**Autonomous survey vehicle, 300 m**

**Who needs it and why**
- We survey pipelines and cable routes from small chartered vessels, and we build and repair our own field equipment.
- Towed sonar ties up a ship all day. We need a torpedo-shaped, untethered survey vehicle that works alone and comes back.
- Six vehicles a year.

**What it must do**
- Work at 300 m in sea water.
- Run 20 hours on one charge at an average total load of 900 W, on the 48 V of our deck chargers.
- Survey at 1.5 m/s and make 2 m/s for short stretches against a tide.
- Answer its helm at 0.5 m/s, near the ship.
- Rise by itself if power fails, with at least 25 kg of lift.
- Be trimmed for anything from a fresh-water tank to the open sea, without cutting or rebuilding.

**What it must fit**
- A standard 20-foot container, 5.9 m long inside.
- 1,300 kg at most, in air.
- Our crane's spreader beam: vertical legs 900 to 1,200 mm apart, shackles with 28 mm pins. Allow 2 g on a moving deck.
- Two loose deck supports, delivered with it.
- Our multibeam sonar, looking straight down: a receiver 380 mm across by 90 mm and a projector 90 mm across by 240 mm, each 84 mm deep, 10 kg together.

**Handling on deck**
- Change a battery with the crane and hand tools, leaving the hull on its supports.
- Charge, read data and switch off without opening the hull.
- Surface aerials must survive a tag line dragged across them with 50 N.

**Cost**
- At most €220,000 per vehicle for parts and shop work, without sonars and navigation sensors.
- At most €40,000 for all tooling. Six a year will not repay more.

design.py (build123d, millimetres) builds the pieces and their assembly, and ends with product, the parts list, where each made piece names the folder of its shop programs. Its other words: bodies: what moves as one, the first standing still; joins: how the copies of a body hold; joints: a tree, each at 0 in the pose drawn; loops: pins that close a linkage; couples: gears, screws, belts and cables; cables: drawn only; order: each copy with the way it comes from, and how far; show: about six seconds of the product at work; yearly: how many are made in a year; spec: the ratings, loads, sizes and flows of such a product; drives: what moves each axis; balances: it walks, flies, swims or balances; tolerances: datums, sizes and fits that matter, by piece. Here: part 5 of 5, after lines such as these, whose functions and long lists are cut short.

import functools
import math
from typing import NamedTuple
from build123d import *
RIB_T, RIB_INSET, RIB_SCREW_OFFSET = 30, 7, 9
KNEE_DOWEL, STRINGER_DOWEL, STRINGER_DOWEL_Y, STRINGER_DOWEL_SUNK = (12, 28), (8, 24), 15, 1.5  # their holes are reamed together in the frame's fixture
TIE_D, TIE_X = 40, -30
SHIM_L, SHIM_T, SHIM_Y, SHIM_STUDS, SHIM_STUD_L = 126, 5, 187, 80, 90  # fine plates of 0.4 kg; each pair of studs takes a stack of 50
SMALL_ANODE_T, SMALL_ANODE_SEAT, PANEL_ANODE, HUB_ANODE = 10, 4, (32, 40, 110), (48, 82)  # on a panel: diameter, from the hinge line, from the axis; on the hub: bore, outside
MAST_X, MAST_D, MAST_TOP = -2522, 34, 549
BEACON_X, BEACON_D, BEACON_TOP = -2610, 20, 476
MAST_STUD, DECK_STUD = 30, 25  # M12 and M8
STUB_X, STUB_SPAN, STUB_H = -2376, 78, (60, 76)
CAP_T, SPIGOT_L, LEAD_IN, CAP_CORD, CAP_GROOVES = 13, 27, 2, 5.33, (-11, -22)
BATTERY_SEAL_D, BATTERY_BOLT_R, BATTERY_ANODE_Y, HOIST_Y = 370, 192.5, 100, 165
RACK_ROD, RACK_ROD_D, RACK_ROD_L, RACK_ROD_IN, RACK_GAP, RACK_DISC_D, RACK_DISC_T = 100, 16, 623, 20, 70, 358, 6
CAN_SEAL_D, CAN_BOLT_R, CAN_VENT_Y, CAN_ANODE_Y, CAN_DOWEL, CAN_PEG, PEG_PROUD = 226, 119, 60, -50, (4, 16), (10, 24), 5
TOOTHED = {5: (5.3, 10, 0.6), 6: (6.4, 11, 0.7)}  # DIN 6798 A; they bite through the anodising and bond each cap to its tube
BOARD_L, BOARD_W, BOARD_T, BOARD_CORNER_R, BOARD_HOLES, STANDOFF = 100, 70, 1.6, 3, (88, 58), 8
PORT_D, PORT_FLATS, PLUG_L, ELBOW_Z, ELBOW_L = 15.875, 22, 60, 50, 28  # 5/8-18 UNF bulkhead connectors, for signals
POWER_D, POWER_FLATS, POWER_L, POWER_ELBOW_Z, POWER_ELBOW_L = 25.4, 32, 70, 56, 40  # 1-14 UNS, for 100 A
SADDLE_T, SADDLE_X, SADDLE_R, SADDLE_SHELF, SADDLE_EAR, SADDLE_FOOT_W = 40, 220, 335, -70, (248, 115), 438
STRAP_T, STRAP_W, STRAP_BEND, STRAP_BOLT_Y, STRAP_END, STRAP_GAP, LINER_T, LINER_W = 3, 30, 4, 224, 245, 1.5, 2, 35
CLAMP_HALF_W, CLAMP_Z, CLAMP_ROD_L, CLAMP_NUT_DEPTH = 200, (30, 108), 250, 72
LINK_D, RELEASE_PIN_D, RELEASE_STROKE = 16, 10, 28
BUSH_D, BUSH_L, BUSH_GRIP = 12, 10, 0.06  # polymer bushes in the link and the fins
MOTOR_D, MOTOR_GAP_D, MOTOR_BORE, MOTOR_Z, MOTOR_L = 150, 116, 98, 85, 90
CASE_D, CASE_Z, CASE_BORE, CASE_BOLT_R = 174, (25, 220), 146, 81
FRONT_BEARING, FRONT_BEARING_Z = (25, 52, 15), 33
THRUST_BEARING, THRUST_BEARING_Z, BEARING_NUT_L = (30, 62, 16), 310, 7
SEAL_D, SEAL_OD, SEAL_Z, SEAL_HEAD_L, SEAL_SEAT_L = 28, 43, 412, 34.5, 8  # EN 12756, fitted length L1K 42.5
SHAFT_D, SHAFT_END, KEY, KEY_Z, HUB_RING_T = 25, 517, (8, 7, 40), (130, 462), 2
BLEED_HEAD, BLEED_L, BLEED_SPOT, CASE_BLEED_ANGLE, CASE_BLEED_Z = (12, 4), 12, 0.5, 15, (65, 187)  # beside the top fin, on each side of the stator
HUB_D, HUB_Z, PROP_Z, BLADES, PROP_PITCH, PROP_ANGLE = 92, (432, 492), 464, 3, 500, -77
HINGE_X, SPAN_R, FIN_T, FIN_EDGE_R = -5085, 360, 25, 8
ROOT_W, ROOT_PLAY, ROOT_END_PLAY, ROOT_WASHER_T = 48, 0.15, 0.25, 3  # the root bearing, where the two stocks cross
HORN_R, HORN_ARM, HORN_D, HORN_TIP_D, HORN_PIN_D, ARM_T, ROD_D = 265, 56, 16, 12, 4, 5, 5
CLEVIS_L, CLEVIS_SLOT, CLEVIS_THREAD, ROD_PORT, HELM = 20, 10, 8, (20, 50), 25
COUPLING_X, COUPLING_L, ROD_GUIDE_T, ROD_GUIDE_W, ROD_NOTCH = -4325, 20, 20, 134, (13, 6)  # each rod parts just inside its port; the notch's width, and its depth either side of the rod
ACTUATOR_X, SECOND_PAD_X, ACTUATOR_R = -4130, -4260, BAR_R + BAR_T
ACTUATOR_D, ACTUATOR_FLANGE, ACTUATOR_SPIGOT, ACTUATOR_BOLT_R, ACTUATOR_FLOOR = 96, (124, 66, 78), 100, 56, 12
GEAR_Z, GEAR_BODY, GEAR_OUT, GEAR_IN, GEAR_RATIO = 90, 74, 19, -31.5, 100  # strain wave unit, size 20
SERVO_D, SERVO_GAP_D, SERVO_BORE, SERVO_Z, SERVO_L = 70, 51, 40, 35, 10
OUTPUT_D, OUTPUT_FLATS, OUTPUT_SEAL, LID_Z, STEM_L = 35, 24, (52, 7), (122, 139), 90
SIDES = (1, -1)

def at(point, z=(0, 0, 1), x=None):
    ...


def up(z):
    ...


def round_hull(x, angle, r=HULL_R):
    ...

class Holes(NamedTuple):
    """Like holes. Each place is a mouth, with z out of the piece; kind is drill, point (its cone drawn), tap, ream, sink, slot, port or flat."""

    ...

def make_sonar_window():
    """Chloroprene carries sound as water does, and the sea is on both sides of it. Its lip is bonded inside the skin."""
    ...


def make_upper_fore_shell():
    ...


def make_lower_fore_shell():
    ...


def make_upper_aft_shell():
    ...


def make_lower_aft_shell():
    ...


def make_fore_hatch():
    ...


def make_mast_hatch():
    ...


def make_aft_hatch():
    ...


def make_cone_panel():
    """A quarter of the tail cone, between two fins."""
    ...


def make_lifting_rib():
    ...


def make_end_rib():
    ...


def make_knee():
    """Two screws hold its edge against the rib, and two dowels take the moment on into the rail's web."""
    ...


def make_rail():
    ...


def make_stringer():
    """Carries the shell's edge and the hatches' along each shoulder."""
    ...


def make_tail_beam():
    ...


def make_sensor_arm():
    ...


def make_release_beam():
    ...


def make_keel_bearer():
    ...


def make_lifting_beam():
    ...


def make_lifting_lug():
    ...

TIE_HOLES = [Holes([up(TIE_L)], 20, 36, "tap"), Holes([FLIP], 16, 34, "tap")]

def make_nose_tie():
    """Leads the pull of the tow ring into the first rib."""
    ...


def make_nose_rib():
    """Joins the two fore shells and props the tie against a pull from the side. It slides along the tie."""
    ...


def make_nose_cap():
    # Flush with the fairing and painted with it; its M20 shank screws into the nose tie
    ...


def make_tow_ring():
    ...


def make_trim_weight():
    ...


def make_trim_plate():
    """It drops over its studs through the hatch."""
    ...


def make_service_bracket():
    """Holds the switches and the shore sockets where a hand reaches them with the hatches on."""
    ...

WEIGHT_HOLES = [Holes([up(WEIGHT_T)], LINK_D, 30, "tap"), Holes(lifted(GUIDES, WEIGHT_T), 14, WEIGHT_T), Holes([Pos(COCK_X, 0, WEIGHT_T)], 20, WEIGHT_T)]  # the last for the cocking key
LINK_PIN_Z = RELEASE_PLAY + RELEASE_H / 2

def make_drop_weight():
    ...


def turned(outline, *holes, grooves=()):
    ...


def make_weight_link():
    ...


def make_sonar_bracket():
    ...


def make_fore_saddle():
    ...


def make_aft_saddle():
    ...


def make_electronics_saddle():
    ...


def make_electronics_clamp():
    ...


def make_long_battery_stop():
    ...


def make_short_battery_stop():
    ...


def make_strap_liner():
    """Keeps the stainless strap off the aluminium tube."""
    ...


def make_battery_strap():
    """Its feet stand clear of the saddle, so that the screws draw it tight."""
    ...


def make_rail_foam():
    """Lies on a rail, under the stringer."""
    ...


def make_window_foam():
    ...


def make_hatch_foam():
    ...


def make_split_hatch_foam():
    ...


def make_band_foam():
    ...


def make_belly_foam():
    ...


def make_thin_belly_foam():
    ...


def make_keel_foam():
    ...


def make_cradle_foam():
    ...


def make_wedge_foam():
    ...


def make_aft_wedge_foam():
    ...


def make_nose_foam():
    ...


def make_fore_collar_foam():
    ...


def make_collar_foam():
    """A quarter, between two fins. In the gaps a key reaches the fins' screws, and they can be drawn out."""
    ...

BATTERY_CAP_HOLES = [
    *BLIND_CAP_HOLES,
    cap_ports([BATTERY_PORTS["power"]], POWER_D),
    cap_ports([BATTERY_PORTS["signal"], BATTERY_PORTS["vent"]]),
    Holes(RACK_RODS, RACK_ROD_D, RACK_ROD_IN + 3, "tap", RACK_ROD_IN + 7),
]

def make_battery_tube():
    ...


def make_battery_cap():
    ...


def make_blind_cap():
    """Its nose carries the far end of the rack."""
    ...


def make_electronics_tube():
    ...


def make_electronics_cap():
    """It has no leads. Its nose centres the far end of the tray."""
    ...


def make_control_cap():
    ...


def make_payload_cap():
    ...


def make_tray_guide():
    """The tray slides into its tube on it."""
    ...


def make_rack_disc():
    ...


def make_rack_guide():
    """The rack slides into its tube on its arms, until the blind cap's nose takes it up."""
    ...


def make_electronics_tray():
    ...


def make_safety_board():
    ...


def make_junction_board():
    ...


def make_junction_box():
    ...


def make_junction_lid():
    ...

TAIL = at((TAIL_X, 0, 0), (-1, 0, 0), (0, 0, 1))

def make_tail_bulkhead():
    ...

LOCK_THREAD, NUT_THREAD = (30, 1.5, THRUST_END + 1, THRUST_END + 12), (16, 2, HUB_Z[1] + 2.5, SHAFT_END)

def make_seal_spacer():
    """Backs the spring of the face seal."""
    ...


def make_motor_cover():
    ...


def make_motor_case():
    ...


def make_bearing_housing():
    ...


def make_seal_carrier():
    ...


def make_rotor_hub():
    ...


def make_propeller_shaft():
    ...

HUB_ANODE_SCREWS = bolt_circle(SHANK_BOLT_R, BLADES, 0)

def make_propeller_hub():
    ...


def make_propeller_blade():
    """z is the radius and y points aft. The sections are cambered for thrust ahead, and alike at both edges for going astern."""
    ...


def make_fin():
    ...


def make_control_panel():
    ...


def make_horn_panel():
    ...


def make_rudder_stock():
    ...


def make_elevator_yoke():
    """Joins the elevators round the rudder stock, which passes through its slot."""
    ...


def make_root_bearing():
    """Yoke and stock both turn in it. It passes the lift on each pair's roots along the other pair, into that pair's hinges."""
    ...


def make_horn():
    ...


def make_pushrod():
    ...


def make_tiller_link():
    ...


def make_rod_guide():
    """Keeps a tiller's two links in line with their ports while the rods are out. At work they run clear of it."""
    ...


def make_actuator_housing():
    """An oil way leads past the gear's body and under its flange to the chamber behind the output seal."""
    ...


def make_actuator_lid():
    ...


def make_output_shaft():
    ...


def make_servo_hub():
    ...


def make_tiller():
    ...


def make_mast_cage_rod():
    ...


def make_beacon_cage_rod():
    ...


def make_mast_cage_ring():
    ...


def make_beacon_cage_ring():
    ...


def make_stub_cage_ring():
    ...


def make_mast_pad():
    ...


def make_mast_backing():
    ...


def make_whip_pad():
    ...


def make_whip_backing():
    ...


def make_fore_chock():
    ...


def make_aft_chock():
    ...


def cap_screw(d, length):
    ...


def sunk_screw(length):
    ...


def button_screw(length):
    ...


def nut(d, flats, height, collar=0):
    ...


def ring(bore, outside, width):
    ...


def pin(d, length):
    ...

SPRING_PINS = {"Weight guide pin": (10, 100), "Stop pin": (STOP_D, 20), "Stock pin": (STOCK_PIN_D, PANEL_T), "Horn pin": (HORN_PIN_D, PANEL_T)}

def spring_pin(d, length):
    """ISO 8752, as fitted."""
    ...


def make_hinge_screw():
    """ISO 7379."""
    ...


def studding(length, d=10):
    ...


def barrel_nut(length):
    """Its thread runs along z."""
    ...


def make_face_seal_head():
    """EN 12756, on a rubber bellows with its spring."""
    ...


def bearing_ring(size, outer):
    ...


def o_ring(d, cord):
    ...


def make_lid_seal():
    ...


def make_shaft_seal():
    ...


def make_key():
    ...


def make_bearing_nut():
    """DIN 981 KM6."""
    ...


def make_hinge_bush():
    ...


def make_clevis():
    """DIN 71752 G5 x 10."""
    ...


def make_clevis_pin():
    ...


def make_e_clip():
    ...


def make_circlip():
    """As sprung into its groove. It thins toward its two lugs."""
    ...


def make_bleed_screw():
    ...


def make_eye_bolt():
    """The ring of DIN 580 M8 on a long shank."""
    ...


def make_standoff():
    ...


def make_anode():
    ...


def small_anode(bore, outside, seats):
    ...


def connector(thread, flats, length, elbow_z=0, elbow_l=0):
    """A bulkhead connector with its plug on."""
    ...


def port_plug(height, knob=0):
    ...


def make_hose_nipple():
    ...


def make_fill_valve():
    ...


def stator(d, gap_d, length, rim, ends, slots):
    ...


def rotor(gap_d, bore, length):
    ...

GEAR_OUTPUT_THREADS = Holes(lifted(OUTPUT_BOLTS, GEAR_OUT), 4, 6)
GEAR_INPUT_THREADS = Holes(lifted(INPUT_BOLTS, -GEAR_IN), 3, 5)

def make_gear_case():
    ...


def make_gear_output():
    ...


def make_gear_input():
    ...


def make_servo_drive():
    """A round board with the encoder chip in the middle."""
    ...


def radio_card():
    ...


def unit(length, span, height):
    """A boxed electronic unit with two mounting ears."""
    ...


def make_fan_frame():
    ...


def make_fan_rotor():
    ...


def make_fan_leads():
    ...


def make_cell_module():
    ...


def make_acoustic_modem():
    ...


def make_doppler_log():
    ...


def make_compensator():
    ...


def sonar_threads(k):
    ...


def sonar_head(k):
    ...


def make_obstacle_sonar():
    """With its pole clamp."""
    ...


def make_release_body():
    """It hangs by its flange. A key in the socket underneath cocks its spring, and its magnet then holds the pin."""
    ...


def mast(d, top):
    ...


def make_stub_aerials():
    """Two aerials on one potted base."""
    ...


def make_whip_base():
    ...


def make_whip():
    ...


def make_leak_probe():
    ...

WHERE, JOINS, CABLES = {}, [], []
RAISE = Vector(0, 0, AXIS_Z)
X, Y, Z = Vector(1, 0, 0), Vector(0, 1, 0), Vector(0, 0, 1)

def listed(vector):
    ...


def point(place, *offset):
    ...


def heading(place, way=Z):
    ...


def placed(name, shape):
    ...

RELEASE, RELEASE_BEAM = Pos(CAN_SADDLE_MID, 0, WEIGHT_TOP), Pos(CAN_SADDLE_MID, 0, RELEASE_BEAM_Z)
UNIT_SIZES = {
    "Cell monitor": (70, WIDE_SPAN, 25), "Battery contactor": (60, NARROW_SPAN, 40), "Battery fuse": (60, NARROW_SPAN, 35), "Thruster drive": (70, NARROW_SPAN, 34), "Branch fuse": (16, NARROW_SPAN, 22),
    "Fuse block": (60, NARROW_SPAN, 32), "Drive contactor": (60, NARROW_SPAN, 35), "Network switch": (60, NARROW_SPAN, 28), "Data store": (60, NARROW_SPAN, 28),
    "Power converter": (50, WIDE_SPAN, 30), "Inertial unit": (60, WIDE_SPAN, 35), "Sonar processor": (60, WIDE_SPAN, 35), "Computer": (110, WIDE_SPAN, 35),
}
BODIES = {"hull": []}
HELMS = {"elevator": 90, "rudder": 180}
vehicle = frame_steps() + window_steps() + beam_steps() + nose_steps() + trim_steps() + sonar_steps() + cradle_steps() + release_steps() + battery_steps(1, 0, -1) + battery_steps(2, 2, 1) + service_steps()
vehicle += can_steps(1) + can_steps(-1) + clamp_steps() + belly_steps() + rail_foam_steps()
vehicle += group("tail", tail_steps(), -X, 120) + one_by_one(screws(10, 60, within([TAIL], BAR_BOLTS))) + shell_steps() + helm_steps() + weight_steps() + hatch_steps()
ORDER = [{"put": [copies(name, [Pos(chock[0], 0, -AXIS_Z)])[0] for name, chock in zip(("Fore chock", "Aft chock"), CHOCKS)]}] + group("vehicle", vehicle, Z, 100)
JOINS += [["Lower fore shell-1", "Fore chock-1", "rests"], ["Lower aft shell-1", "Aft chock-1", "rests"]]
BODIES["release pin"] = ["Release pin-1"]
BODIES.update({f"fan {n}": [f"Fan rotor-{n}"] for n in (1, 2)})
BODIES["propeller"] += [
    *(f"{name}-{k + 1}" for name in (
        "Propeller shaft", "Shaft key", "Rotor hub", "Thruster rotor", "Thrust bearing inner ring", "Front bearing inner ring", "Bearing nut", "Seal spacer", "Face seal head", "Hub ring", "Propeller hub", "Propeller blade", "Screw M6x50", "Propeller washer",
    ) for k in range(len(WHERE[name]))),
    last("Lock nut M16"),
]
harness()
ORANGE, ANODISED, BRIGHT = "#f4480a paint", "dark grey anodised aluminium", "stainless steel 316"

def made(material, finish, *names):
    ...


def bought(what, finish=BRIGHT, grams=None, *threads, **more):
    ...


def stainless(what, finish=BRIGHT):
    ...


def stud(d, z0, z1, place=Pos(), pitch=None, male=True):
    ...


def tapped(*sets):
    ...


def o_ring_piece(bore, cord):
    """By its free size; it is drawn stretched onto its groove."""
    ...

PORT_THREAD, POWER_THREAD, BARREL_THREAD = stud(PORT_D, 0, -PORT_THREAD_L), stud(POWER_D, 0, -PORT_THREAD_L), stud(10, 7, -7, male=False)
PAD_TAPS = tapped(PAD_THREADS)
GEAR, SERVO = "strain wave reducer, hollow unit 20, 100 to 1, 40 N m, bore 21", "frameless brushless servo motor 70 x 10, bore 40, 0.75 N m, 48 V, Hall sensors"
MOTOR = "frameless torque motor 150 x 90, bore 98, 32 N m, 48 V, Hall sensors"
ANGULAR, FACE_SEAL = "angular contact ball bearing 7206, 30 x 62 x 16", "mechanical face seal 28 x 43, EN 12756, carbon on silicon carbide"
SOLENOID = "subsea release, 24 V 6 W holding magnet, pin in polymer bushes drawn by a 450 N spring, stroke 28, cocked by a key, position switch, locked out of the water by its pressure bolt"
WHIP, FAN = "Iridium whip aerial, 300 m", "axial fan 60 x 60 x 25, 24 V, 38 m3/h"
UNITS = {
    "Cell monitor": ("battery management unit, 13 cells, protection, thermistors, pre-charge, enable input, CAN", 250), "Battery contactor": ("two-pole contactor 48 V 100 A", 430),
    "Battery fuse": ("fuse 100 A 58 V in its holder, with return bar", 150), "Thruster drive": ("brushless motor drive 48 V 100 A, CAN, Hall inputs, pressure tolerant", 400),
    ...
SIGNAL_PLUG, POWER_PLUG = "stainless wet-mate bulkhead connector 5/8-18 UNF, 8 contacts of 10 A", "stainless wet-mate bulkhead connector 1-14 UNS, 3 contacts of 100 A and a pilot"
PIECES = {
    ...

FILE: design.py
    **made("acrylic", "clear", "Junction lid"),
    **made("PA12", "black plastic", "Propeller blade"),
    # The foam is the subsea grade of FOAM_DENSITY, which bears 3 MPa with a margin of two; ballast and trim are worked out for it
    **made("foam", "#e8d9a0 plastic", *(name for name in WHERE if name.endswith(" foam"))),
    **made("pine", "pine", "Fore chock", "Aft chock"),
    **made("FR4", "green plastic", "Safety board", "Junction board"),
    **{name: stainless(f"ISO4762 {name[6:]}") for name in WHERE if name.startswith("Screw M")},
    **{name: bought(what, "#5a6068 paint", grams) for name, (what, grams) in UNITS.items()},
    **{f"Lock nut M{d}": stainless(f"ISO10511 M{d}") for d in (4, 6, 8, 10, 12, 16)},
    "Skin screw": stainless("ISO10642 M6x20", ORANGE),
    "Stringer screw": stainless("ISO10642 M6x25"),
    "Sonar screw": stainless("ISO10642 M6x16"),
    "Cage screw, thread lock": stainless("ISO7380 M4x8"),
    "Tray screw, thread lock": stainless("ISO4762 M6x16"),
    "Tiller screw, thread lock": stainless("ISO4762 M8x16"),
    "Thin nut M5": stainless("ISO4035 M5"),
    "Rack rod": stainless(f"ROD M{RACK_ROD_D}x{RACK_ROD_L}"),
    "Clamp rod": stainless(f"ROD M10x{CLAMP_ROD_L}"),
    "Trim stud": stainless(f"ROD M8x{SHIM_STUD_L}"),
    "Saddle nut": bought("barrel nut M10, 16 x 38, stainless A4", BRIGHT, 52, BARREL_THREAD, material=BRIGHT),
    "Fin nut": bought("barrel nut M10, 16 x 24, stainless A4", BRIGHT, 29, BARREL_THREAD, material=BRIGHT),
    "Strap washer": bought("large washer ISO 7093, 10.5 x 30 x 2.5, stainless A4", BRIGHT, 12, material=BRIGHT),
    "Cap dowel": stainless("ISO2338 {}x{}".format(*CAN_DOWEL)),
    "Knee dowel": stainless("ISO2338 {}x{}".format(*KNEE_DOWEL)),
    "Stringer dowel": stainless("ISO2338 {}x{}".format(*STRINGER_DOWEL)),
    "Housing peg": stainless("ISO2338 {}x{}".format(*CAN_PEG)),
    **{f"Washer M{d}": stainless(f"ISO7089 M{d}") for d in (5, 8, 10, 12, 16)},
    **{f"Toothed washer M{d}": bought("serrated lock washer DIN6798 A {} x {} x {}, stainless A4".format(*size), material=BRIGHT) for d, size in TOOTHED.items()},
    "Yoke washer": bought("large washer ISO 7093, 17 x 50 x 3, stainless A4", BRIGHT, 41, material=BRIGHT),
    "Coupling nut": bought(f"hexagon coupling nut M5 x {COUPLING_L}, stainless A4", BRIGHT, 6, stud(ROD_D, 0, COUPLING_L, male=False), material=BRIGHT),
    "Strap liner": bought(f"self-adhesive EPDM strip {LINER_W} x {LINER_T}, cut to length", "black rubber", material="rubber EPDM"),
    "Bleed screw": bought(f"sealing screw M6 x {BLEED_L}, with an NBR O-ring under its head, stainless A4", BRIGHT, 6, stud(6, 0, -BLEED_L), material=BRIGHT),
    "Fill valve": bought("self-sealing oil filling nipple M12, for hose 6, with cap, stainless A4", BRIGHT, 45, stud(12, 0, -RIB_T), material=BRIGHT),
    "Seal circlip": bought("bore circlip DIN 472 52 x 2, groove 55 x 2.15", "blackened spring steel", 8.8, material="spring steel", flexible=True),
    "Propeller washer": bought("heavy washer DIN6340 17 x 45 x 6, stainless A4", BRIGHT, 65),
    "Hub ring": bought("support ring DIN988 S 25 x 35 x 2, stainless A4", BRIGHT, 7),
    "Tiller washer": bought("penny washer 8.4 x 40 x 2, stainless A4", BRIGHT, 19),
    "Rack spacer": bought(f"spacer sleeve 17 x 25 x {RACK_GAP}, aluminium", "aluminium", 50),
    "Board standoff": bought(f"hexagon standoff M3 x {STANDOFF}, male and female, brass", "brass", 2, stud(3, 0, -6), stud(3, STANDOFF, STANDOFF - 6, male=False)),
    "Hinge screw": bought("shoulder screw 10 x 40, M8, ISO 7379, stainless A4, with thread lock", BRIGHT, 39, stud(8, -2.8, -13)),
    "Encoder stem": stainless(f"ISO2338 8x{STEM_L}"),
    **{name: stainless(f"slotted spring pin ISO 8752 {d} x {length}, stainless") for name, (d, length) in SPRING_PINS.items()},
    "Encoder magnet": bought("encoder disc magnet 8 x 3, magnetised across its diameter, neodymium", "nickel", 1.1, material="neodymium"),
    "Shaft key": bought("parallel key DIN6885 A 8 x 7 x 40, stainless A4", BRIGHT, 17),
    "Bearing nut": bought("bearing lock nut DIN981 KM6, with locking insert", "steel", 43, stud(30, 0, BEARING_NUT_L, pitch=LOCK_THREAD[1], male=False)),
    "Clevis": bought("clevis DIN71752 G5 x 10, stainless A4", BRIGHT, 10, tapped(Holes([at((CLEVIS_L, 0, 0), (1, 0, 0))], ROD_D, 10))),
    "Clevis pin": bought("clevis pin 5 x 12.5 with groove, stainless A4", BRIGHT, 2.5),
    "Clevis clip": bought("DIN6799 4", material=BRIGHT, flexible=True),
    "Hinge bush": bought("water-lubricated polymer bush 10 x 12 x 10, flange 18", "#e0d8b0 plastic", 0.8, material="acetal (POM)"),
    "Link bush": bought("water-lubricated polymer bush 10 x 12 x 10", "#e0d8b0 plastic", 0.5, material="acetal (POM)"),
    "Eye bolt": bought("long-shank eye bolt M8 x 25, 140 kg, stainless A4", BRIGHT, 52, stud(8, 0, -DECK_STUD)),
    "Anode": bought("zinc disc anode 60 x 20", "zinc", 330),
    "Panel anode": bought(f"zinc button anode {PANEL_ANODE[0]} x {SMALL_ANODE_T}", "zinc", 50),
    "Hub anode": bought("zinc ring anode for a propeller hub, {} x {} x {}".format(*HUB_ANODE, SMALL_ANODE_T), "zinc", 230),
    "Battery O-ring": o_ring_piece(354.97, CAP_CORD),
    "Electronics O-ring": o_ring_piece(215.27, CAP_CORD),
    "Actuator O-ring": o_ring_piece(94, 3),
    "Bearing housing O-ring": o_ring_piece(144, 3),
    "Seal carrier O-ring": o_ring_piece(56, 3),
    "Motor cover O-ring": o_ring_piece(140, 3),
    "Lid seal": bought("O-ring 219 x 3, NBR 70", "black rubber", 6, material="rubber NBR"),
    "Output seal": bought("rotary shaft seal 35 x 52 x 7, pressure type for 5 bar, stainless spring, nbr", "black rubber", 14, material="rubber NBR"),
    "Face seal head": bought(f"{FACE_SEAL}, rotating head", BRIGHT, 95),
    "Face seal seat": bought(f"{FACE_SEAL}, stationary seat", "black plastic", 25),
    "Front bearing inner ring": bought("BEARING 6205", "steel"),
    "Front bearing outer ring": bought("BEARING 6205", "steel"),
    "Thrust bearing inner ring": bought(ANGULAR, "steel", 60),
    "Thrust bearing outer ring": bought(ANGULAR, "steel", 140),
    "Thruster stator": bought(MOTOR, "copper", 4700),
    "Thruster rotor": bought(MOTOR, "steel", 1950),
    "Servo stator": bought(SERVO, "copper", 192),
    "Servo rotor": bought(SERVO, "steel", 72),
    "Gear case": bought(GEAR, "steel", 850),
    "Gear output": bought(GEAR, "steel", 320, tapped(GEAR_OUTPUT_THREADS)),
    "Gear input": bought(GEAR, "steel", 90, tapped(GEAR_INPUT_THREADS)),
    "Servo drive": bought("round servo drive 48 V 10 A, 20 A peak, CAN, with absolute magnetic encoder, pressure tolerant", "green plastic", 30),
    "Fan frame": bought(FAN, "black plastic", 37.7, material="pbt, glass-filled"),
    "Fan rotor": bought(FAN, "dark grey plastic", 26, material="pbt, glass-filled, on a steel ring magnet"),
    "Fan leads": bought(FAN, "red and black plastic", 0.17, material="copper wire in pvc"),
    "Compensator": bought("oil compensator 0.5 l, spring loaded, 0.5 bar, three hose barbs, relief valve, low-level switch", "black plastic", 1700, PAD_TAPS),
    "Hose nipple": bought("hose fitting M8 for hose 6, with O-ring and union nut, stainless A4", BRIGHT, 15, stud(8, 0, -8)),
    "Elbow connector": bought(f"{SIGNAL_PLUG}, with keyed plug and swivelling elbow", "black rubber", 120, PORT_THREAD, material=BRIGHT),
    "Straight connector": bought(f"{SIGNAL_PLUG}, with keyed plug", "black rubber", 110, PORT_THREAD, material=BRIGHT),
    "Power elbow": bought(f"{POWER_PLUG}, with keyed plug and swivelling elbow", "black rubber", 290, POWER_THREAD, material=BRIGHT),
    "Power connector": bought(f"{POWER_PLUG}, with keyed plug", "black rubber", 260, POWER_THREAD, material=BRIGHT),
    "Coaxial connector": bought("stainless bulkhead connector 5/8-18 UNF, two 50 ohm coaxial contacts for 3 GHz, with keyed plug, 300 m", "black rubber", 110, PORT_THREAD, material=BRIGHT),
    "Charge socket": bought(f"{POWER_PLUG}, potted on its cable, with blanking cap", "black rubber", 260, POWER_THREAD, material=BRIGHT),
    "Data socket": bought(f"{SIGNAL_PLUG}, potted on its Ethernet cable, with blanking cap", "black rubber", 110, PORT_THREAD, material=BRIGHT),
    "Main switch": bought("potted rotary switch with detents, 5/8-18 UNF, two poles 60 V 1 A, 300 m", "black plastic", 90, PORT_THREAD),
    "Stop switch": bought("potted stop button that latches, twist to release, 5/8-18 UNF, two break contacts 24 V 2 A, 300 m", "red plastic", 100, PORT_THREAD),
    "GNSS receiver": bought("GNSS receiver card 100 x 70, 5 V 2 W, USB", "green plastic", 60),
    "Satellite modem": bought("Iridium short burst data modem card 100 x 70, 5 V 2 W, USB", "green plastic", 70),
    "Radio modem": bought("UHF and Wi-Fi modem card 100 x 70, 5 V 4 W, USB", "green plastic", 70),
    "Vent plug": bought("vacuum test and relief plug 5/8-18 UNF", BRIGHT, 55, PORT_THREAD),
    "Depth sensor": bought("pressure sensor 0 to 40 bar, 5/8-18 UNF", BRIGHT, 110, PORT_THREAD),
    "Cell module": bought("lithium-ion battery module 48 V 64 Ah, 3100 Wh, with protection and thermistor", "#2f5fa8 plastic", 21000),
    "Acoustic modem": bought("acoustic modem and transponder 24 V, 300 m", "#8e1418 plastic", 3000, PAD_TAPS),
    "Doppler log": bought("Doppler velocity log 600 kHz, 24 V, 300 m", "black plastic", 6000, PAD_TAPS),
    "Obstacle sonar": bought("forward-looking sonar 24 V 15 W with its pole clamp", "black plastic", 1500),
    "Sonar receiver": bought("multibeam sonar receive array, 300 m", "black plastic", 6000, tapped(sonar_threads(0))),
    "Sonar projector": bought("multibeam sonar projector, 300 m", "black plastic", 4000, tapped(sonar_threads(1))),
    "Release solenoid": bought(SOLENOID, BRIGHT, 2600),
    "Release pin": bought(SOLENOID, BRIGHT, 37),
    "Mast": bought("potted GNSS and radio aerial, 300 m", "#c9a23c plastic", 300, stud(12, 0, -MAST_STUD)),
    "Beacon": bought("strobe and radio beacon 12 V, with its own standby cell, 300 m", "#2b2118 plastic", 90, stud(12, 0, -MAST_STUD)),
    "Stub aerials": bought("twin Wi-Fi aerials, 300 m", "black plastic", 40, stud(8, 0, -DECK_STUD), stud(8, 0, -DECK_STUD, Pos(STUB_SPAN, 0, 0))),
    "Whip base": bought(WHIP, "#e9a0a0 plastic", 25, stud(8, 0, -DECK_STUD)),
    "Whip aerial": bought(WHIP, "black plastic", 6),
    "Leak probe": bought("leak probe, two contacts in a sponge", "black plastic", 2),
}
PIECES["Battery cap"]["threads"] = tapped(*BATTERY_CAP_HOLES[1:])
PIECES["Nose cap"]["threads"] = stud(20, TIE_X - 5, TIE_X - 30)
PIECES["Nose tie"]["threads"] = tapped(*TIE_HOLES)
PIECES["Weight link"]["threads"] = stud(LINK_D, 0, -26)
PIECES["Drop weight"]["threads"] = tapped(WEIGHT_HOLES[0])


# How it moves

def hinge(name, on, moves, frame, way=Z, **more):
    return {"name": name, "type": "hinge", "on": on, "moves": moves, "at": listed(frame.position + RAISE), "axis": listed(heading(frame, way)), **more}


JOINTS, LOOPS, COUPLES = [hinge("propeller", "hull", "propeller", TAIL * up(PROP_Z))], [], []
DRIVES = [{"joint": "propeller", "by": ["Thruster stator-1", "Thruster rotor-1"], "rated": 30, "peak": 60, "speed": 3000}]
for n, (name, angle) in enumerate(HELMS.items(), 1):
    tiller, servo = f"{name} tiller", round_hull(ACTUATOR_X, angle, HORN_R)
    JOINTS += [hinge(tiller, "hull", tiller, servo, range=[-HELM, HELM]), hinge(f"{name} rotor", "hull", f"{name} rotor", servo), hinge(name, "hull", name, round_hull(HINGE_X, angle, 0), range=[-HELM, HELM])]
    COUPLES.append({"follows": f"{name} rotor", "drive": tiller, "ratio": -GEAR_RATIO, "between": [f"Gear input-{n}", f"Gear output-{n}"], "unit": True})
    DRIVES.append({"joint": tiller, "by": [f"Servo stator-{n}", f"Servo rotor-{n}"], "rated": 35, "peak": 70, "speed": 30})
    for k, side in enumerate(SIDES):
        rod, eye = f"{name} rod {k + 1}", Pos(0, side * HORN_ARM, 0)
        JOINTS.append(hinge(rod, tiller, rod, servo * eye, range=[-HELM, HELM]))
        LOOPS.append({"between": [rod, name], "at": listed((round_hull(HINGE_X, angle, HORN_R) * eye).position + RAISE), "axis": listed(heading(servo))})
JOINTS += [hinge(f"fan {n}", "hull", f"fan {n}", fan) for n, fan in enumerate(WHERE["Fan rotor"], 1)]
LINK_AT = listed(point(RELEASE, 0, 0, LINK_PIN_Z) + RAISE)
JOINTS += [
    {"name": "release", "type": "slide", "on": "hull", "moves": "release pin", "at": LINK_AT, "axis": [1, 0, 0], "range": [0, RELEASE_STROKE]},
    {"name": "drop", "type": "slide", "on": "hull", "moves": "weight", "at": LINK_AT, "axis": [0, 0, -1], "range": [0, 100], "after": {"release": RELEASE_STROKE}, "comes_out": True, "holds_by": ["Release pin-1", "Link bush-1"]},
]
DRIVES.append({"joint": "release", "by": ["Release solenoid-1", "Release pin-1"], "rated": 450, "peak": 600, "speed": 100})

if __name__ == "__main__":
    assembly = Compound(children=[
        *placed("Rail", make_rail()),  # Rail
        *placed("Anode", make_anode()),  # Anode
        *placed("End rib", make_end_rib()),  # End rib
        *placed("Lifting rib", make_lifting_rib()),  # Lifting rib
        *placed("Knee", make_knee()),  # Knee
        *placed("Knee dowel", pin(*KNEE_DOWEL)),  # Knee dowel
        *placed("Trim weight", make_trim_weight()),  # Trim weight
        *placed("Trim plate", make_trim_plate()),  # Trim plate
        *placed("Trim stud", studding(SHIM_STUD_L, 8)),  # Trim stud
        *placed("Washer M12", ring(13, 24, 2.5)),  # Washer M12
        *placed("Fore saddle", make_fore_saddle()),  # Fore saddle
        *placed("Electronics saddle", make_electronics_saddle()),  # Electronics saddle
        *placed("Aft saddle", make_aft_saddle()),  # Aft saddle
        *placed("Saddle nut", barrel_nut(SADDLE_T - 2)),  # Saddle nut
        *placed("Band foam", make_band_foam()),  # Band foam
        *placed("Lifting lug", make_lifting_lug()),  # Lifting lug
        *placed("Lifting beam", make_lifting_beam()),  # Lifting beam
        *placed("Lock nut M16", nut(16, 24, 14.8, 19.6)),  # Lock nut M16
        *placed("Stringer", make_stringer()),  # Stringer
        *placed("Stringer screw", sunk_screw(25)),  # Stringer screw
        *placed("Stringer dowel", pin(*STRINGER_DOWEL)),  # Stringer dowel
        *placed("Window foam", make_window_foam()),  # Window foam
        *placed("Fill valve", make_fill_valve()),  # Fill valve
        *placed("Junction box", make_junction_box()),  # Junction box
        *placed("Board standoff", make_standoff()),  # Board standoff
        *placed("Junction board", make_junction_board()),  # Junction board
        *placed("Thruster drive", unit(*UNIT_SIZES["Thruster drive"])),  # Thruster drive
        *placed("Branch fuse", unit(*UNIT_SIZES["Branch fuse"])),  # Branch fuse
        *placed("Elbow connector", connector(PORT_D, PORT_FLATS, PLUG_L, ELBOW_Z, ELBOW_L)),  # Elbow connector
        *placed("Straight connector", connector(PORT_D, PORT_FLATS, PLUG_L)),  # Straight connector
        *placed("Power elbow", connector(POWER_D, POWER_FLATS, POWER_L, POWER_ELBOW_Z, POWER_ELBOW_L)),  # Power elbow
        *placed("Power connector", connector(POWER_D, POWER_FLATS, POWER_L)),  # Power connector
        *placed("Coaxial connector", connector(PORT_D, PORT_FLATS, PLUG_L)),  # Coaxial connector
        *placed("Hose nipple", make_hose_nipple()),  # Hose nipple
        *placed("Lid seal", make_lid_seal()),  # Lid seal
        *placed("Junction lid", make_junction_lid()),  # Junction lid
        *placed("Bleed screw", make_bleed_screw()),  # Bleed screw
        *placed("Washer M5", ring(5.3, 10, 1)),  # Washer M5
        *placed("Actuator housing", make_actuator_housing()),  # Actuator housing
        *placed("Actuator O-ring", o_ring(ACTUATOR_SPIGOT, 3)),  # Actuator O-ring
        *placed("Servo drive", make_servo_drive()),  # Servo drive
        *placed("Servo stator", stator(SERVO_D, SERVO_GAP_D, SERVO_L, 2, 5, 18)),  # Servo stator
        *placed("Gear case", make_gear_case()),  # Gear case
        *placed("Gear output", make_gear_output()),  # Gear output
        *placed("Gear input", make_gear_input()),  # Gear input
        *placed("Servo hub", make_servo_hub()),  # Servo hub
        *placed("Servo rotor", rotor(SERVO_GAP_D, SERVO_BORE, SERVO_L)),  # Servo rotor
        *placed("Output shaft", make_output_shaft()),  # Output shaft
        *placed("Encoder stem", pin(8, STEM_L)),  # Encoder stem
        *placed("Encoder magnet", turned([(0, 0), (4, 0), (4, 3), (0, 3)])),  # Encoder magnet
        *placed("Actuator lid", make_actuator_lid()),  # Actuator lid
        *placed("Output seal", make_shaft_seal()),  # Output seal
        *placed("Seal circlip", make_circlip()),  # Seal circlip
        *placed("Stop pin", spring_pin(*SPRING_PINS["Stop pin"])),  # Stop pin
        *placed("Tiller", make_tiller()),  # Tiller
        *placed("Tiller washer", ring(8.4, 40, 2)),  # Tiller washer
        *placed("Tiller screw, thread lock", cap_screw(8, 16)),  # Tiller screw, thread lock
        *placed("Rod guide", make_rod_guide()),  # Rod guide
        *placed("Tiller link", make_tiller_link()),  # Tiller link
        *placed("Coupling nut", nut(ROD_D, 8, COUPLING_L)),  # Coupling nut
        *placed("Clevis", make_clevis()),  # Clevis
        *placed("Clevis pin", make_clevis_pin()),  # Clevis pin
        *placed("Clevis clip", make_e_clip()),  # Clevis clip
        *placed("Compensator", make_compensator()),  # Compensator
        *placed("Tail beam", make_tail_beam()),  # Tail beam
        *placed("Wedge foam", make_wedge_foam()),  # Wedge foam
        *placed("Aft wedge foam", make_aft_wedge_foam()),  # Aft wedge foam
        *placed("Fore collar foam", make_fore_collar_foam()),  # Fore collar foam
        *placed("Collar foam", make_collar_foam()),  # Collar foam
        *placed("Sonar bracket", make_sonar_bracket()),  # Sonar bracket
        *placed("Washer M10", ring(10.5, 20, 2)),  # Washer M10
        *placed("Lock nut M10", nut(10, 16, 8.4, 11.4)),  # Lock nut M10
        *placed("Sonar receiver", sonar_head(0)),  # Sonar receiver
        *placed("Sonar projector", sonar_head(1)),  # Sonar projector
        *placed("Sonar screw", sunk_screw(16)),  # Sonar screw
        *placed("Keel bearer", make_keel_bearer()),  # Keel bearer
        *placed("Cradle foam", make_cradle_foam()),  # Cradle foam
        *placed("Release beam", make_release_beam()),  # Release beam
        *placed("Weight guide pin", spring_pin(*SPRING_PINS["Weight guide pin"])),  # Weight guide pin
        *placed("Release solenoid", make_release_body()),  # Release solenoid
        *placed("Release pin", pin(RELEASE_PIN_D, 60)),  # Release pin
        *placed("Battery cap", make_battery_cap()),  # Battery cap
        *placed("Battery O-ring", o_ring(BATTERY_SEAL_D, CAP_CORD)),  # Battery O-ring
        *placed("Vent plug", port_plug(14)),  # Vent plug
        *placed("Rack rod", studding(RACK_ROD_L, RACK_ROD_D)),  # Rack rod
        *placed("Rack spacer", ring(17, 25, RACK_GAP)),  # Rack spacer
        *placed("Rack disc", make_rack_disc()),  # Rack disc
        *placed("Rack guide", make_rack_guide()),  # Rack guide
        *placed("Cell monitor", unit(*UNIT_SIZES["Cell monitor"])),  # Cell monitor
        *placed("Battery contactor", unit(*UNIT_SIZES["Battery contactor"])),  # Battery contactor
        *placed("Battery fuse", unit(*UNIT_SIZES["Battery fuse"])),  # Battery fuse
        *placed("Cell module", make_cell_module()),  # Cell module
        *placed("Blind cap", make_blind_cap()),  # Blind cap
        *placed("Battery tube", make_battery_tube()),  # Battery tube
        *placed("Toothed washer M6", ring(*TOOTHED[6])),  # Toothed washer M6
        *placed("Battery strap", make_battery_strap()),  # Battery strap
        *placed("Strap liner", make_strap_liner()),  # Strap liner
        *placed("Strap washer", ring(10.5, 30, 2.5)),  # Strap washer
        *placed("Long battery stop", make_long_battery_stop()),  # Long battery stop
        *placed("Short battery stop", make_short_battery_stop()),  # Short battery stop
        *placed("Service bracket", make_service_bracket()),  # Service bracket
        *placed("Charge socket", connector(POWER_D, POWER_FLATS, POWER_L)),  # Charge socket
        *placed("Data socket", connector(PORT_D, PORT_FLATS, PLUG_L)),  # Data socket
        *placed("Main switch", port_plug(40, 26)),  # Main switch
        *placed("Stop switch", port_plug(40, 36)),  # Stop switch
        *placed("Electronics tray", make_electronics_tray()),  # Electronics tray
        *placed("Fan frame", make_fan_frame()),  # Fan frame
        *placed("Fan rotor", make_fan_rotor()),  # Fan rotor
        *placed("Fan leads", make_fan_leads()),  # Fan leads
        *placed("Lock nut M4", nut(4, 7, 3.2, 5)),  # Lock nut M4
        *placed("Safety board", make_safety_board()),  # Safety board
        *placed("GNSS receiver", radio_card()),  # GNSS receiver
        *placed("Satellite modem", radio_card()),  # Satellite modem
        *placed("Radio modem", radio_card()),  # Radio modem
        *placed("Drive contactor", unit(*UNIT_SIZES["Drive contactor"])),  # Drive contactor
        *placed("Fuse block", unit(*UNIT_SIZES["Fuse block"])),  # Fuse block
        *placed("Power converter", unit(*UNIT_SIZES["Power converter"])),  # Power converter
        *placed("Inertial unit", unit(*UNIT_SIZES["Inertial unit"])),  # Inertial unit
        *placed("Computer", unit(*UNIT_SIZES["Computer"])),  # Computer
        *placed("Electronics tube", make_electronics_tube()),  # Electronics tube
        *placed("Electronics cap", make_electronics_cap()),  # Electronics cap
        *placed("Control cap", make_control_cap()),  # Control cap
        *placed("Payload cap", make_payload_cap()),  # Payload cap
        *placed("Toothed washer M5", ring(*TOOTHED[5])),  # Toothed washer M5
        *placed("Tray guide", make_tray_guide()),  # Tray guide
        *placed("Lock nut M6", nut(6, 10, 5.2, 7)),  # Lock nut M6
        *placed("Cap dowel", pin(*CAN_DOWEL)),  # Cap dowel
        *placed("Housing peg", pin(*CAN_PEG)),  # Housing peg
        *placed("Electronics O-ring", o_ring(CAN_SEAL_D, CAP_CORD)),  # Electronics O-ring
        *placed("Leak probe", make_leak_probe()),  # Leak probe
        *placed("Tray screw, thread lock", cap_screw(6, 16)),  # Tray screw, thread lock
        *placed("Data store", unit(*UNIT_SIZES["Data store"])),  # Data store
        *placed("Network switch", unit(*UNIT_SIZES["Network switch"])),  # Network switch
        *placed("Sonar processor", unit(*UNIT_SIZES["Sonar processor"])),  # Sonar processor
        *placed("Depth sensor", port_plug(40)),  # Depth sensor
        *placed("Clamp rod", studding(CLAMP_ROD_L)),  # Clamp rod
        *placed("Electronics clamp", make_electronics_clamp()),  # Electronics clamp
        *placed("Belly foam", make_belly_foam()),  # Belly foam
        *placed("Thin belly foam", make_thin_belly_foam()),  # Thin belly foam
        *placed("Keel foam", make_keel_foam()),  # Keel foam
        *placed("Rail foam", make_rail_foam()),  # Rail foam
        *placed("Nose tie", make_nose_tie()),  # Nose tie
        *placed("Sensor arm", make_sensor_arm()),  # Sensor arm
        *placed("Acoustic modem", make_acoustic_modem()),  # Acoustic modem
        *placed("Doppler log", make_doppler_log()),  # Doppler log
        *placed("Nose foam", make_nose_foam()),  # Nose foam
        *placed("Nose rib", make_nose_rib()),  # Nose rib
        *placed("Obstacle sonar", make_obstacle_sonar()),  # Obstacle sonar
        *placed("Tail bulkhead", make_tail_bulkhead()),  # Tail bulkhead
        *placed("Propeller shaft", make_propeller_shaft()),  # Propeller shaft
        *placed("Shaft key", make_key()),  # Shaft key
        *placed("Rotor hub", make_rotor_hub()),  # Rotor hub
        *placed("Thruster rotor", rotor(MOTOR_GAP_D, MOTOR_BORE, MOTOR_L)),  # Thruster rotor
        *placed("Bearing housing", make_bearing_housing()),  # Bearing housing
        *placed("Bearing housing O-ring", o_ring(MOTOR_D + 0.05, 3)),  # Bearing housing O-ring
        *placed("Thrust bearing inner ring", bearing_ring(THRUST_BEARING, False)),  # Thrust bearing inner ring
        *placed("Thrust bearing outer ring", bearing_ring(THRUST_BEARING, True)),  # Thrust bearing outer ring
        *placed("Bearing nut", make_bearing_nut()),  # Bearing nut
        *placed("Seal spacer", make_seal_spacer()),  # Seal spacer
        *placed("Face seal head", make_face_seal_head()),  # Face seal head
        *placed("Face seal seat", ring(SEAL_D + 1.5, SEAL_OD + 0.08, SEAL_SEAT_L)),  # Face seal seat
        *placed("Seal carrier", make_seal_carrier()),  # Seal carrier
        *placed("Seal carrier O-ring", o_ring(THRUST_BEARING[1], 3)),  # Seal carrier O-ring
        *placed("Motor case", make_motor_case()),  # Motor case
        *placed("Thruster stator", stator(MOTOR_D, MOTOR_GAP_D, MOTOR_L, 3, 7.5, 36)),  # Thruster stator
        *placed("Front bearing inner ring", bearing_ring(FRONT_BEARING, False)),  # Front bearing inner ring
        *placed("Front bearing outer ring", bearing_ring(FRONT_BEARING, True)),  # Front bearing outer ring
        *placed("Motor cover", make_motor_cover()),  # Motor cover
        *placed("Motor cover O-ring", o_ring(CASE_BORE, 3)),  # Motor cover O-ring
        *placed("Propeller hub", make_propeller_hub()),  # Propeller hub
        *placed("Propeller blade", make_propeller_blade()),  # Propeller blade
        *placed("Hub ring", ring(SHAFT_D, 35, HUB_RING_T)),  # Hub ring
        *placed("Propeller washer", ring(17, 45, 6)),  # Propeller washer
        *placed("Hub anode", small_anode(*HUB_ANODE, HUB_ANODE_SCREWS)),  # Hub anode
        *placed("Fin", make_fin()),  # Fin
        *placed("Fin nut", barrel_nut(FIN_T - 1)),  # Fin nut
        *placed("Hinge bush", make_hinge_bush()),  # Hinge bush
        *placed("Upper aft shell", make_upper_aft_shell()),  # Upper aft shell
        *placed("Whip pad", make_whip_pad()),  # Whip pad
        *placed("Whip backing", make_whip_backing()),  # Whip backing
        *placed("Whip base", make_whip_base()),  # Whip base
        *placed("Whip aerial", make_whip()),  # Whip aerial
        *placed("Washer M8", ring(8.4, 16, 1.6)),  # Washer M8
        *placed("Lock nut M8", nut(8, 13, 6.8, 9.2)),  # Lock nut M8
        *placed("Lower fore shell", make_lower_fore_shell()),  # Lower fore shell
        *placed("Sonar window", make_sonar_window()),  # Sonar window
        *placed("Skin screw", sunk_screw(20)),  # Skin screw
        *placed("Lower aft shell", make_lower_aft_shell()),  # Lower aft shell
        *placed("Upper fore shell", make_upper_fore_shell()),  # Upper fore shell
        *placed("Cone panel", make_cone_panel()),  # Cone panel
        *placed("Nose cap", make_nose_cap()),  # Nose cap
        *placed("Tow ring", make_tow_ring()),  # Tow ring
        *placed("Pushrod", make_pushrod()),  # Pushrod
        *placed("Thin nut M5", nut(5, 8, 2.5)),  # Thin nut M5
        *placed("Elevator yoke", make_elevator_yoke()),  # Elevator yoke
        *placed("Rudder stock", make_rudder_stock()),  # Rudder stock
        *placed("Root bearing", make_root_bearing()),  # Root bearing
        *placed("Yoke washer", ring(17, 50, ROOT_WASHER_T)),  # Yoke washer

        *placed("Washer M16", ring(17, 30, ROOT_WASHER_T)),  # Washer M16
        *placed("Horn panel", make_horn_panel()),  # Horn panel
        *placed("Stock pin", spring_pin(*SPRING_PINS["Stock pin"])),  # Stock pin
        *placed("Horn", make_horn()),  # Horn
        *placed("Horn pin", spring_pin(*SPRING_PINS["Horn pin"])),  # Horn pin
        *placed("Hinge screw", make_hinge_screw()),  # Hinge screw
        *placed("Control panel", make_control_panel()),  # Control panel
        *placed("Panel anode", small_anode(0, PANEL_ANODE[0], [Pos()])),  # Panel anode
        *placed("Link bush", ring(RELEASE_PIN_D + 0.1, BUSH_D + BUSH_GRIP, BUSH_L)),  # Link bush
        *placed("Drop weight", make_drop_weight()),  # Drop weight
        *placed("Weight link", make_weight_link()),  # Weight link
        *placed("Fore hatch", make_fore_hatch()),  # Fore hatch
        *placed("Eye bolt", make_eye_bolt()),  # Eye bolt
        *placed("Hatch foam", make_hatch_foam()),  # Hatch foam
        *placed("Split hatch foam", make_split_hatch_foam()),  # Split hatch foam
        *placed("Mast hatch", make_mast_hatch()),  # Mast hatch
        *placed("Mast pad", make_mast_pad()),  # Mast pad
        *placed("Mast backing", make_mast_backing()),  # Mast backing
        *placed("Mast", mast(MAST_D, MAST_TOP)),  # Mast
        *placed("Lock nut M12", nut(12, 18, 10.8, 14.4)),  # Lock nut M12
        *placed("Mast cage rod", make_mast_cage_rod()),  # Mast cage rod
        *placed("Mast cage ring", make_mast_cage_ring()),  # Mast cage ring
        *placed("Cage screw, thread lock", button_screw(8)),  # Cage screw, thread lock
        *placed("Beacon", mast(BEACON_D, BEACON_TOP)),  # Beacon
        *placed("Beacon cage rod", make_beacon_cage_rod()),  # Beacon cage rod
        *placed("Beacon cage ring", make_beacon_cage_ring()),  # Beacon cage ring
        *placed("Stub cage ring", make_stub_cage_ring()),  # Stub cage ring
        *placed("Stub aerials", make_stub_aerials()),  # Stub aerials
        *placed("Aft hatch", make_aft_hatch()),  # Aft hatch
        *placed("Fore chock", make_fore_chock()),  # Fore chock
        *placed("Aft chock", make_aft_chock()),  # Aft chock
        *placed("Screw M3x6", cap_screw(3, 6)),  # Screw M3x6
        *placed("Screw M3x10", cap_screw(3, 10)),  # Screw M3x10
        *placed("Screw M3x16", cap_screw(3, 16)),  # Screw M3x16
        *placed("Screw M4x12", cap_screw(4, 12)),  # Screw M4x12
        *placed("Screw M4x16", cap_screw(4, 16)),  # Screw M4x16
        *placed("Screw M4x20", cap_screw(4, 20)),  # Screw M4x20
        *placed("Screw M4x25", cap_screw(4, 25)),  # Screw M4x25
        *placed("Screw M5x8", cap_screw(5, 8)),  # Screw M5x8
        *placed("Screw M5x12", cap_screw(5, 12)),  # Screw M5x12
        *placed("Screw M5x16", cap_screw(5, 16)),  # Screw M5x16
        *placed("Screw M5x25", cap_screw(5, 25)),  # Screw M5x25
        *placed("Screw M5x30", cap_screw(5, 30)),  # Screw M5x30
        *placed("Screw M6x25", cap_screw(6, 25)),  # Screw M6x25
        *placed("Screw M6x30", cap_screw(6, 30)),  # Screw M6x30
        *placed("Screw M6x40", cap_screw(6, 40)),  # Screw M6x40
        *placed("Screw M6x50", cap_screw(6, 50)),  # Screw M6x50
        *placed("Screw M6x60", cap_screw(6, 60)),  # Screw M6x60
        *placed("Screw M8x16", cap_screw(8, 16)),  # Screw M8x16
        *placed("Screw M8x30", cap_screw(8, 30)),  # Screw M8x30
        *placed("Screw M8x40", cap_screw(8, 40)),  # Screw M8x40
        *placed("Screw M10x25", cap_screw(10, 25)),  # Screw M10x25
        *placed("Screw M10x30", cap_screw(10, 30)),  # Screw M10x30
        *placed("Screw M10x35", cap_screw(10, 35)),  # Screw M10x35
        *placed("Screw M10x50", cap_screw(10, 50)),  # Screw M10x50
        *placed("Screw M10x55", cap_screw(10, 55)),  # Screw M10x55
        *placed("Screw M10x60", cap_screw(10, 60)),  # Screw M10x60
        *placed("Screw M12x50", cap_screw(12, 50)),  # Screw M12x50
        *placed("Screw M12x70", cap_screw(12, 70)),  # Screw M12x70
        *placed("Screw M12x110", cap_screw(12, 110)),  # Screw M12x110
        *placed("Screw M16x55", cap_screw(16, 55)),  # Screw M16x55
        *placed("Screw M16x80", cap_screw(16, 80)),  # Screw M16x80
    ])

product = {
    "name": "Torpedo-shaped autonomous underwater survey vehicle (AUV)",
    "yearly": 6,
    "pieces": PIECES,
    "bodies": BODIES,
    "joins": JOINS,  # screws in metal go in with thread lock, which also keeps the sea out of threads in aluminium; those at the PVC skin and the acrylic lid get PTFE paste
    "joints": JOINTS,
    "loops": LOOPS,
    "couples": COUPLES,
    "drives": DRIVES,
    "tolerances": {"together": [["Rail", "Knee"], ["Stringer", "End rib"], ["Stringer", "Lifting rib"]]},  # the frame is bolted up in its fixture, then reamed and dowelled
    # It floods freely. Foam, housings and solids displace 1098 kg of sea water, and it weighs 1091 with its oil, its cables and 597 l of foam at 250 kg/m3; the trim sets this reserve and its level in a tank.
    # Kept level, it can give up 27 kg of trim, enough to float in fresh water or with foam a tenth heavier, and take on 36. The weight's drop frees 32 more.
    # Both centres lie at station 2538, near the middle between the lugs, that of buoyancy 26 above that of gravity.
    "balances": True,
    # Rails: 48 V, 100 A from each of two packs of four cell modules, through the pack's fuse and contactor and a cable of 2 x 16 mm2 to the fuse block in the control housing.
    #   Each module guards its own cells and reports to the pack's monitor. The monitor pre-charges and holds the contactor while the main switch closes its enable loop.
    #   The pack's signal cable carries that loop, the leak probe, and CAN with charge, temperature and faults to the computer.
    #   48 V, 100 A through the drive contactor and the drive cable to the thruster drive in the junction box; all drives at their peak take 87 A.
    #   Three phases of 10 mm2 go on to the thruster's stator, 33 A at rated torque and 65 A at the peak; its Hall sensors have a cable of their own.
    #   10 A go through the branch fuse of 15 A, where the wire gets thinner, to the junction board, and from it 5 A with CAN by a cable to each servo drive, which feeds its stator and reads the output encoder.
    #   A servo's phases take 5 to 6 A at rated torque and 10 to 12 A at the peak.
    #   The drive signal cable brings CAN from the computer to the junction board, which passes it to all three drives. A pair of its own takes the compensators' level switches back to the computer.
    #   24 V, 10 A and 12 V, 5 A from the converter in each housing: computers, fans, inertial unit, Doppler log, modem, sonars, beacon and safety board.
    #   The link cable carries 48 V, Ethernet and a leak probe's pair to the payload housing. There each aerial's coaxial lead ends at its radio, which the computer feeds by USB.
    #   The charge socket leads to the fuse block, the data socket to the network switch. The depth sensor is read by the control computer.
    # One contact of the stop switch, which latches, lies in series with the drive contactor's coil; the other is an input of the safety board.
    #   So are the leak probes of all four housings and the computer's heartbeat. The board's outputs hold the drive contactor and the release.
    #   The switch cuts the drives; under water a leak, too great a depth, a silent computer or loss of power also drops the weight.
    # The clear hoses carry oil from the compensators to thruster, actuators and junction box. It is pumped in, and topped up, at the fill valves; a bleed screw at the top of each room lets the air out.
    # Both caps of each housing, each pair of panels and the propeller hub have an anode; toothed washers bond the caps to their tube.
    "cables": CABLES,
    "order": ORDER,
    "show": [
        {"move": {"propeller": 720}, "seconds": 1, "steady": True},
        {"move": {"propeller": 1440, "elevator tiller": HELM}, "seconds": 1, "steady": True},
        {"move": {"propeller": 2160, "elevator tiller": -HELM, "rudder tiller": HELM}, "seconds": 1, "steady": True},
        {"move": {"propeller": 2880, "elevator tiller": 0, "rudder tiller": -HELM}, "seconds": 1, "steady": True},
        {"move": {"propeller": 3240, "rudder tiller": 0}, "seconds": 1},
        {"move": {"release": RELEASE_STROKE}, "seconds": 0.4},
        {"move": {"drop": 100}, "seconds": 0.6},
    ],
    "spec": {"grams": 1160000, "depth_m": 300, "volts": 48, "watts": 900, "run_hours": 20, "use": "outdoor, sea water"},
}
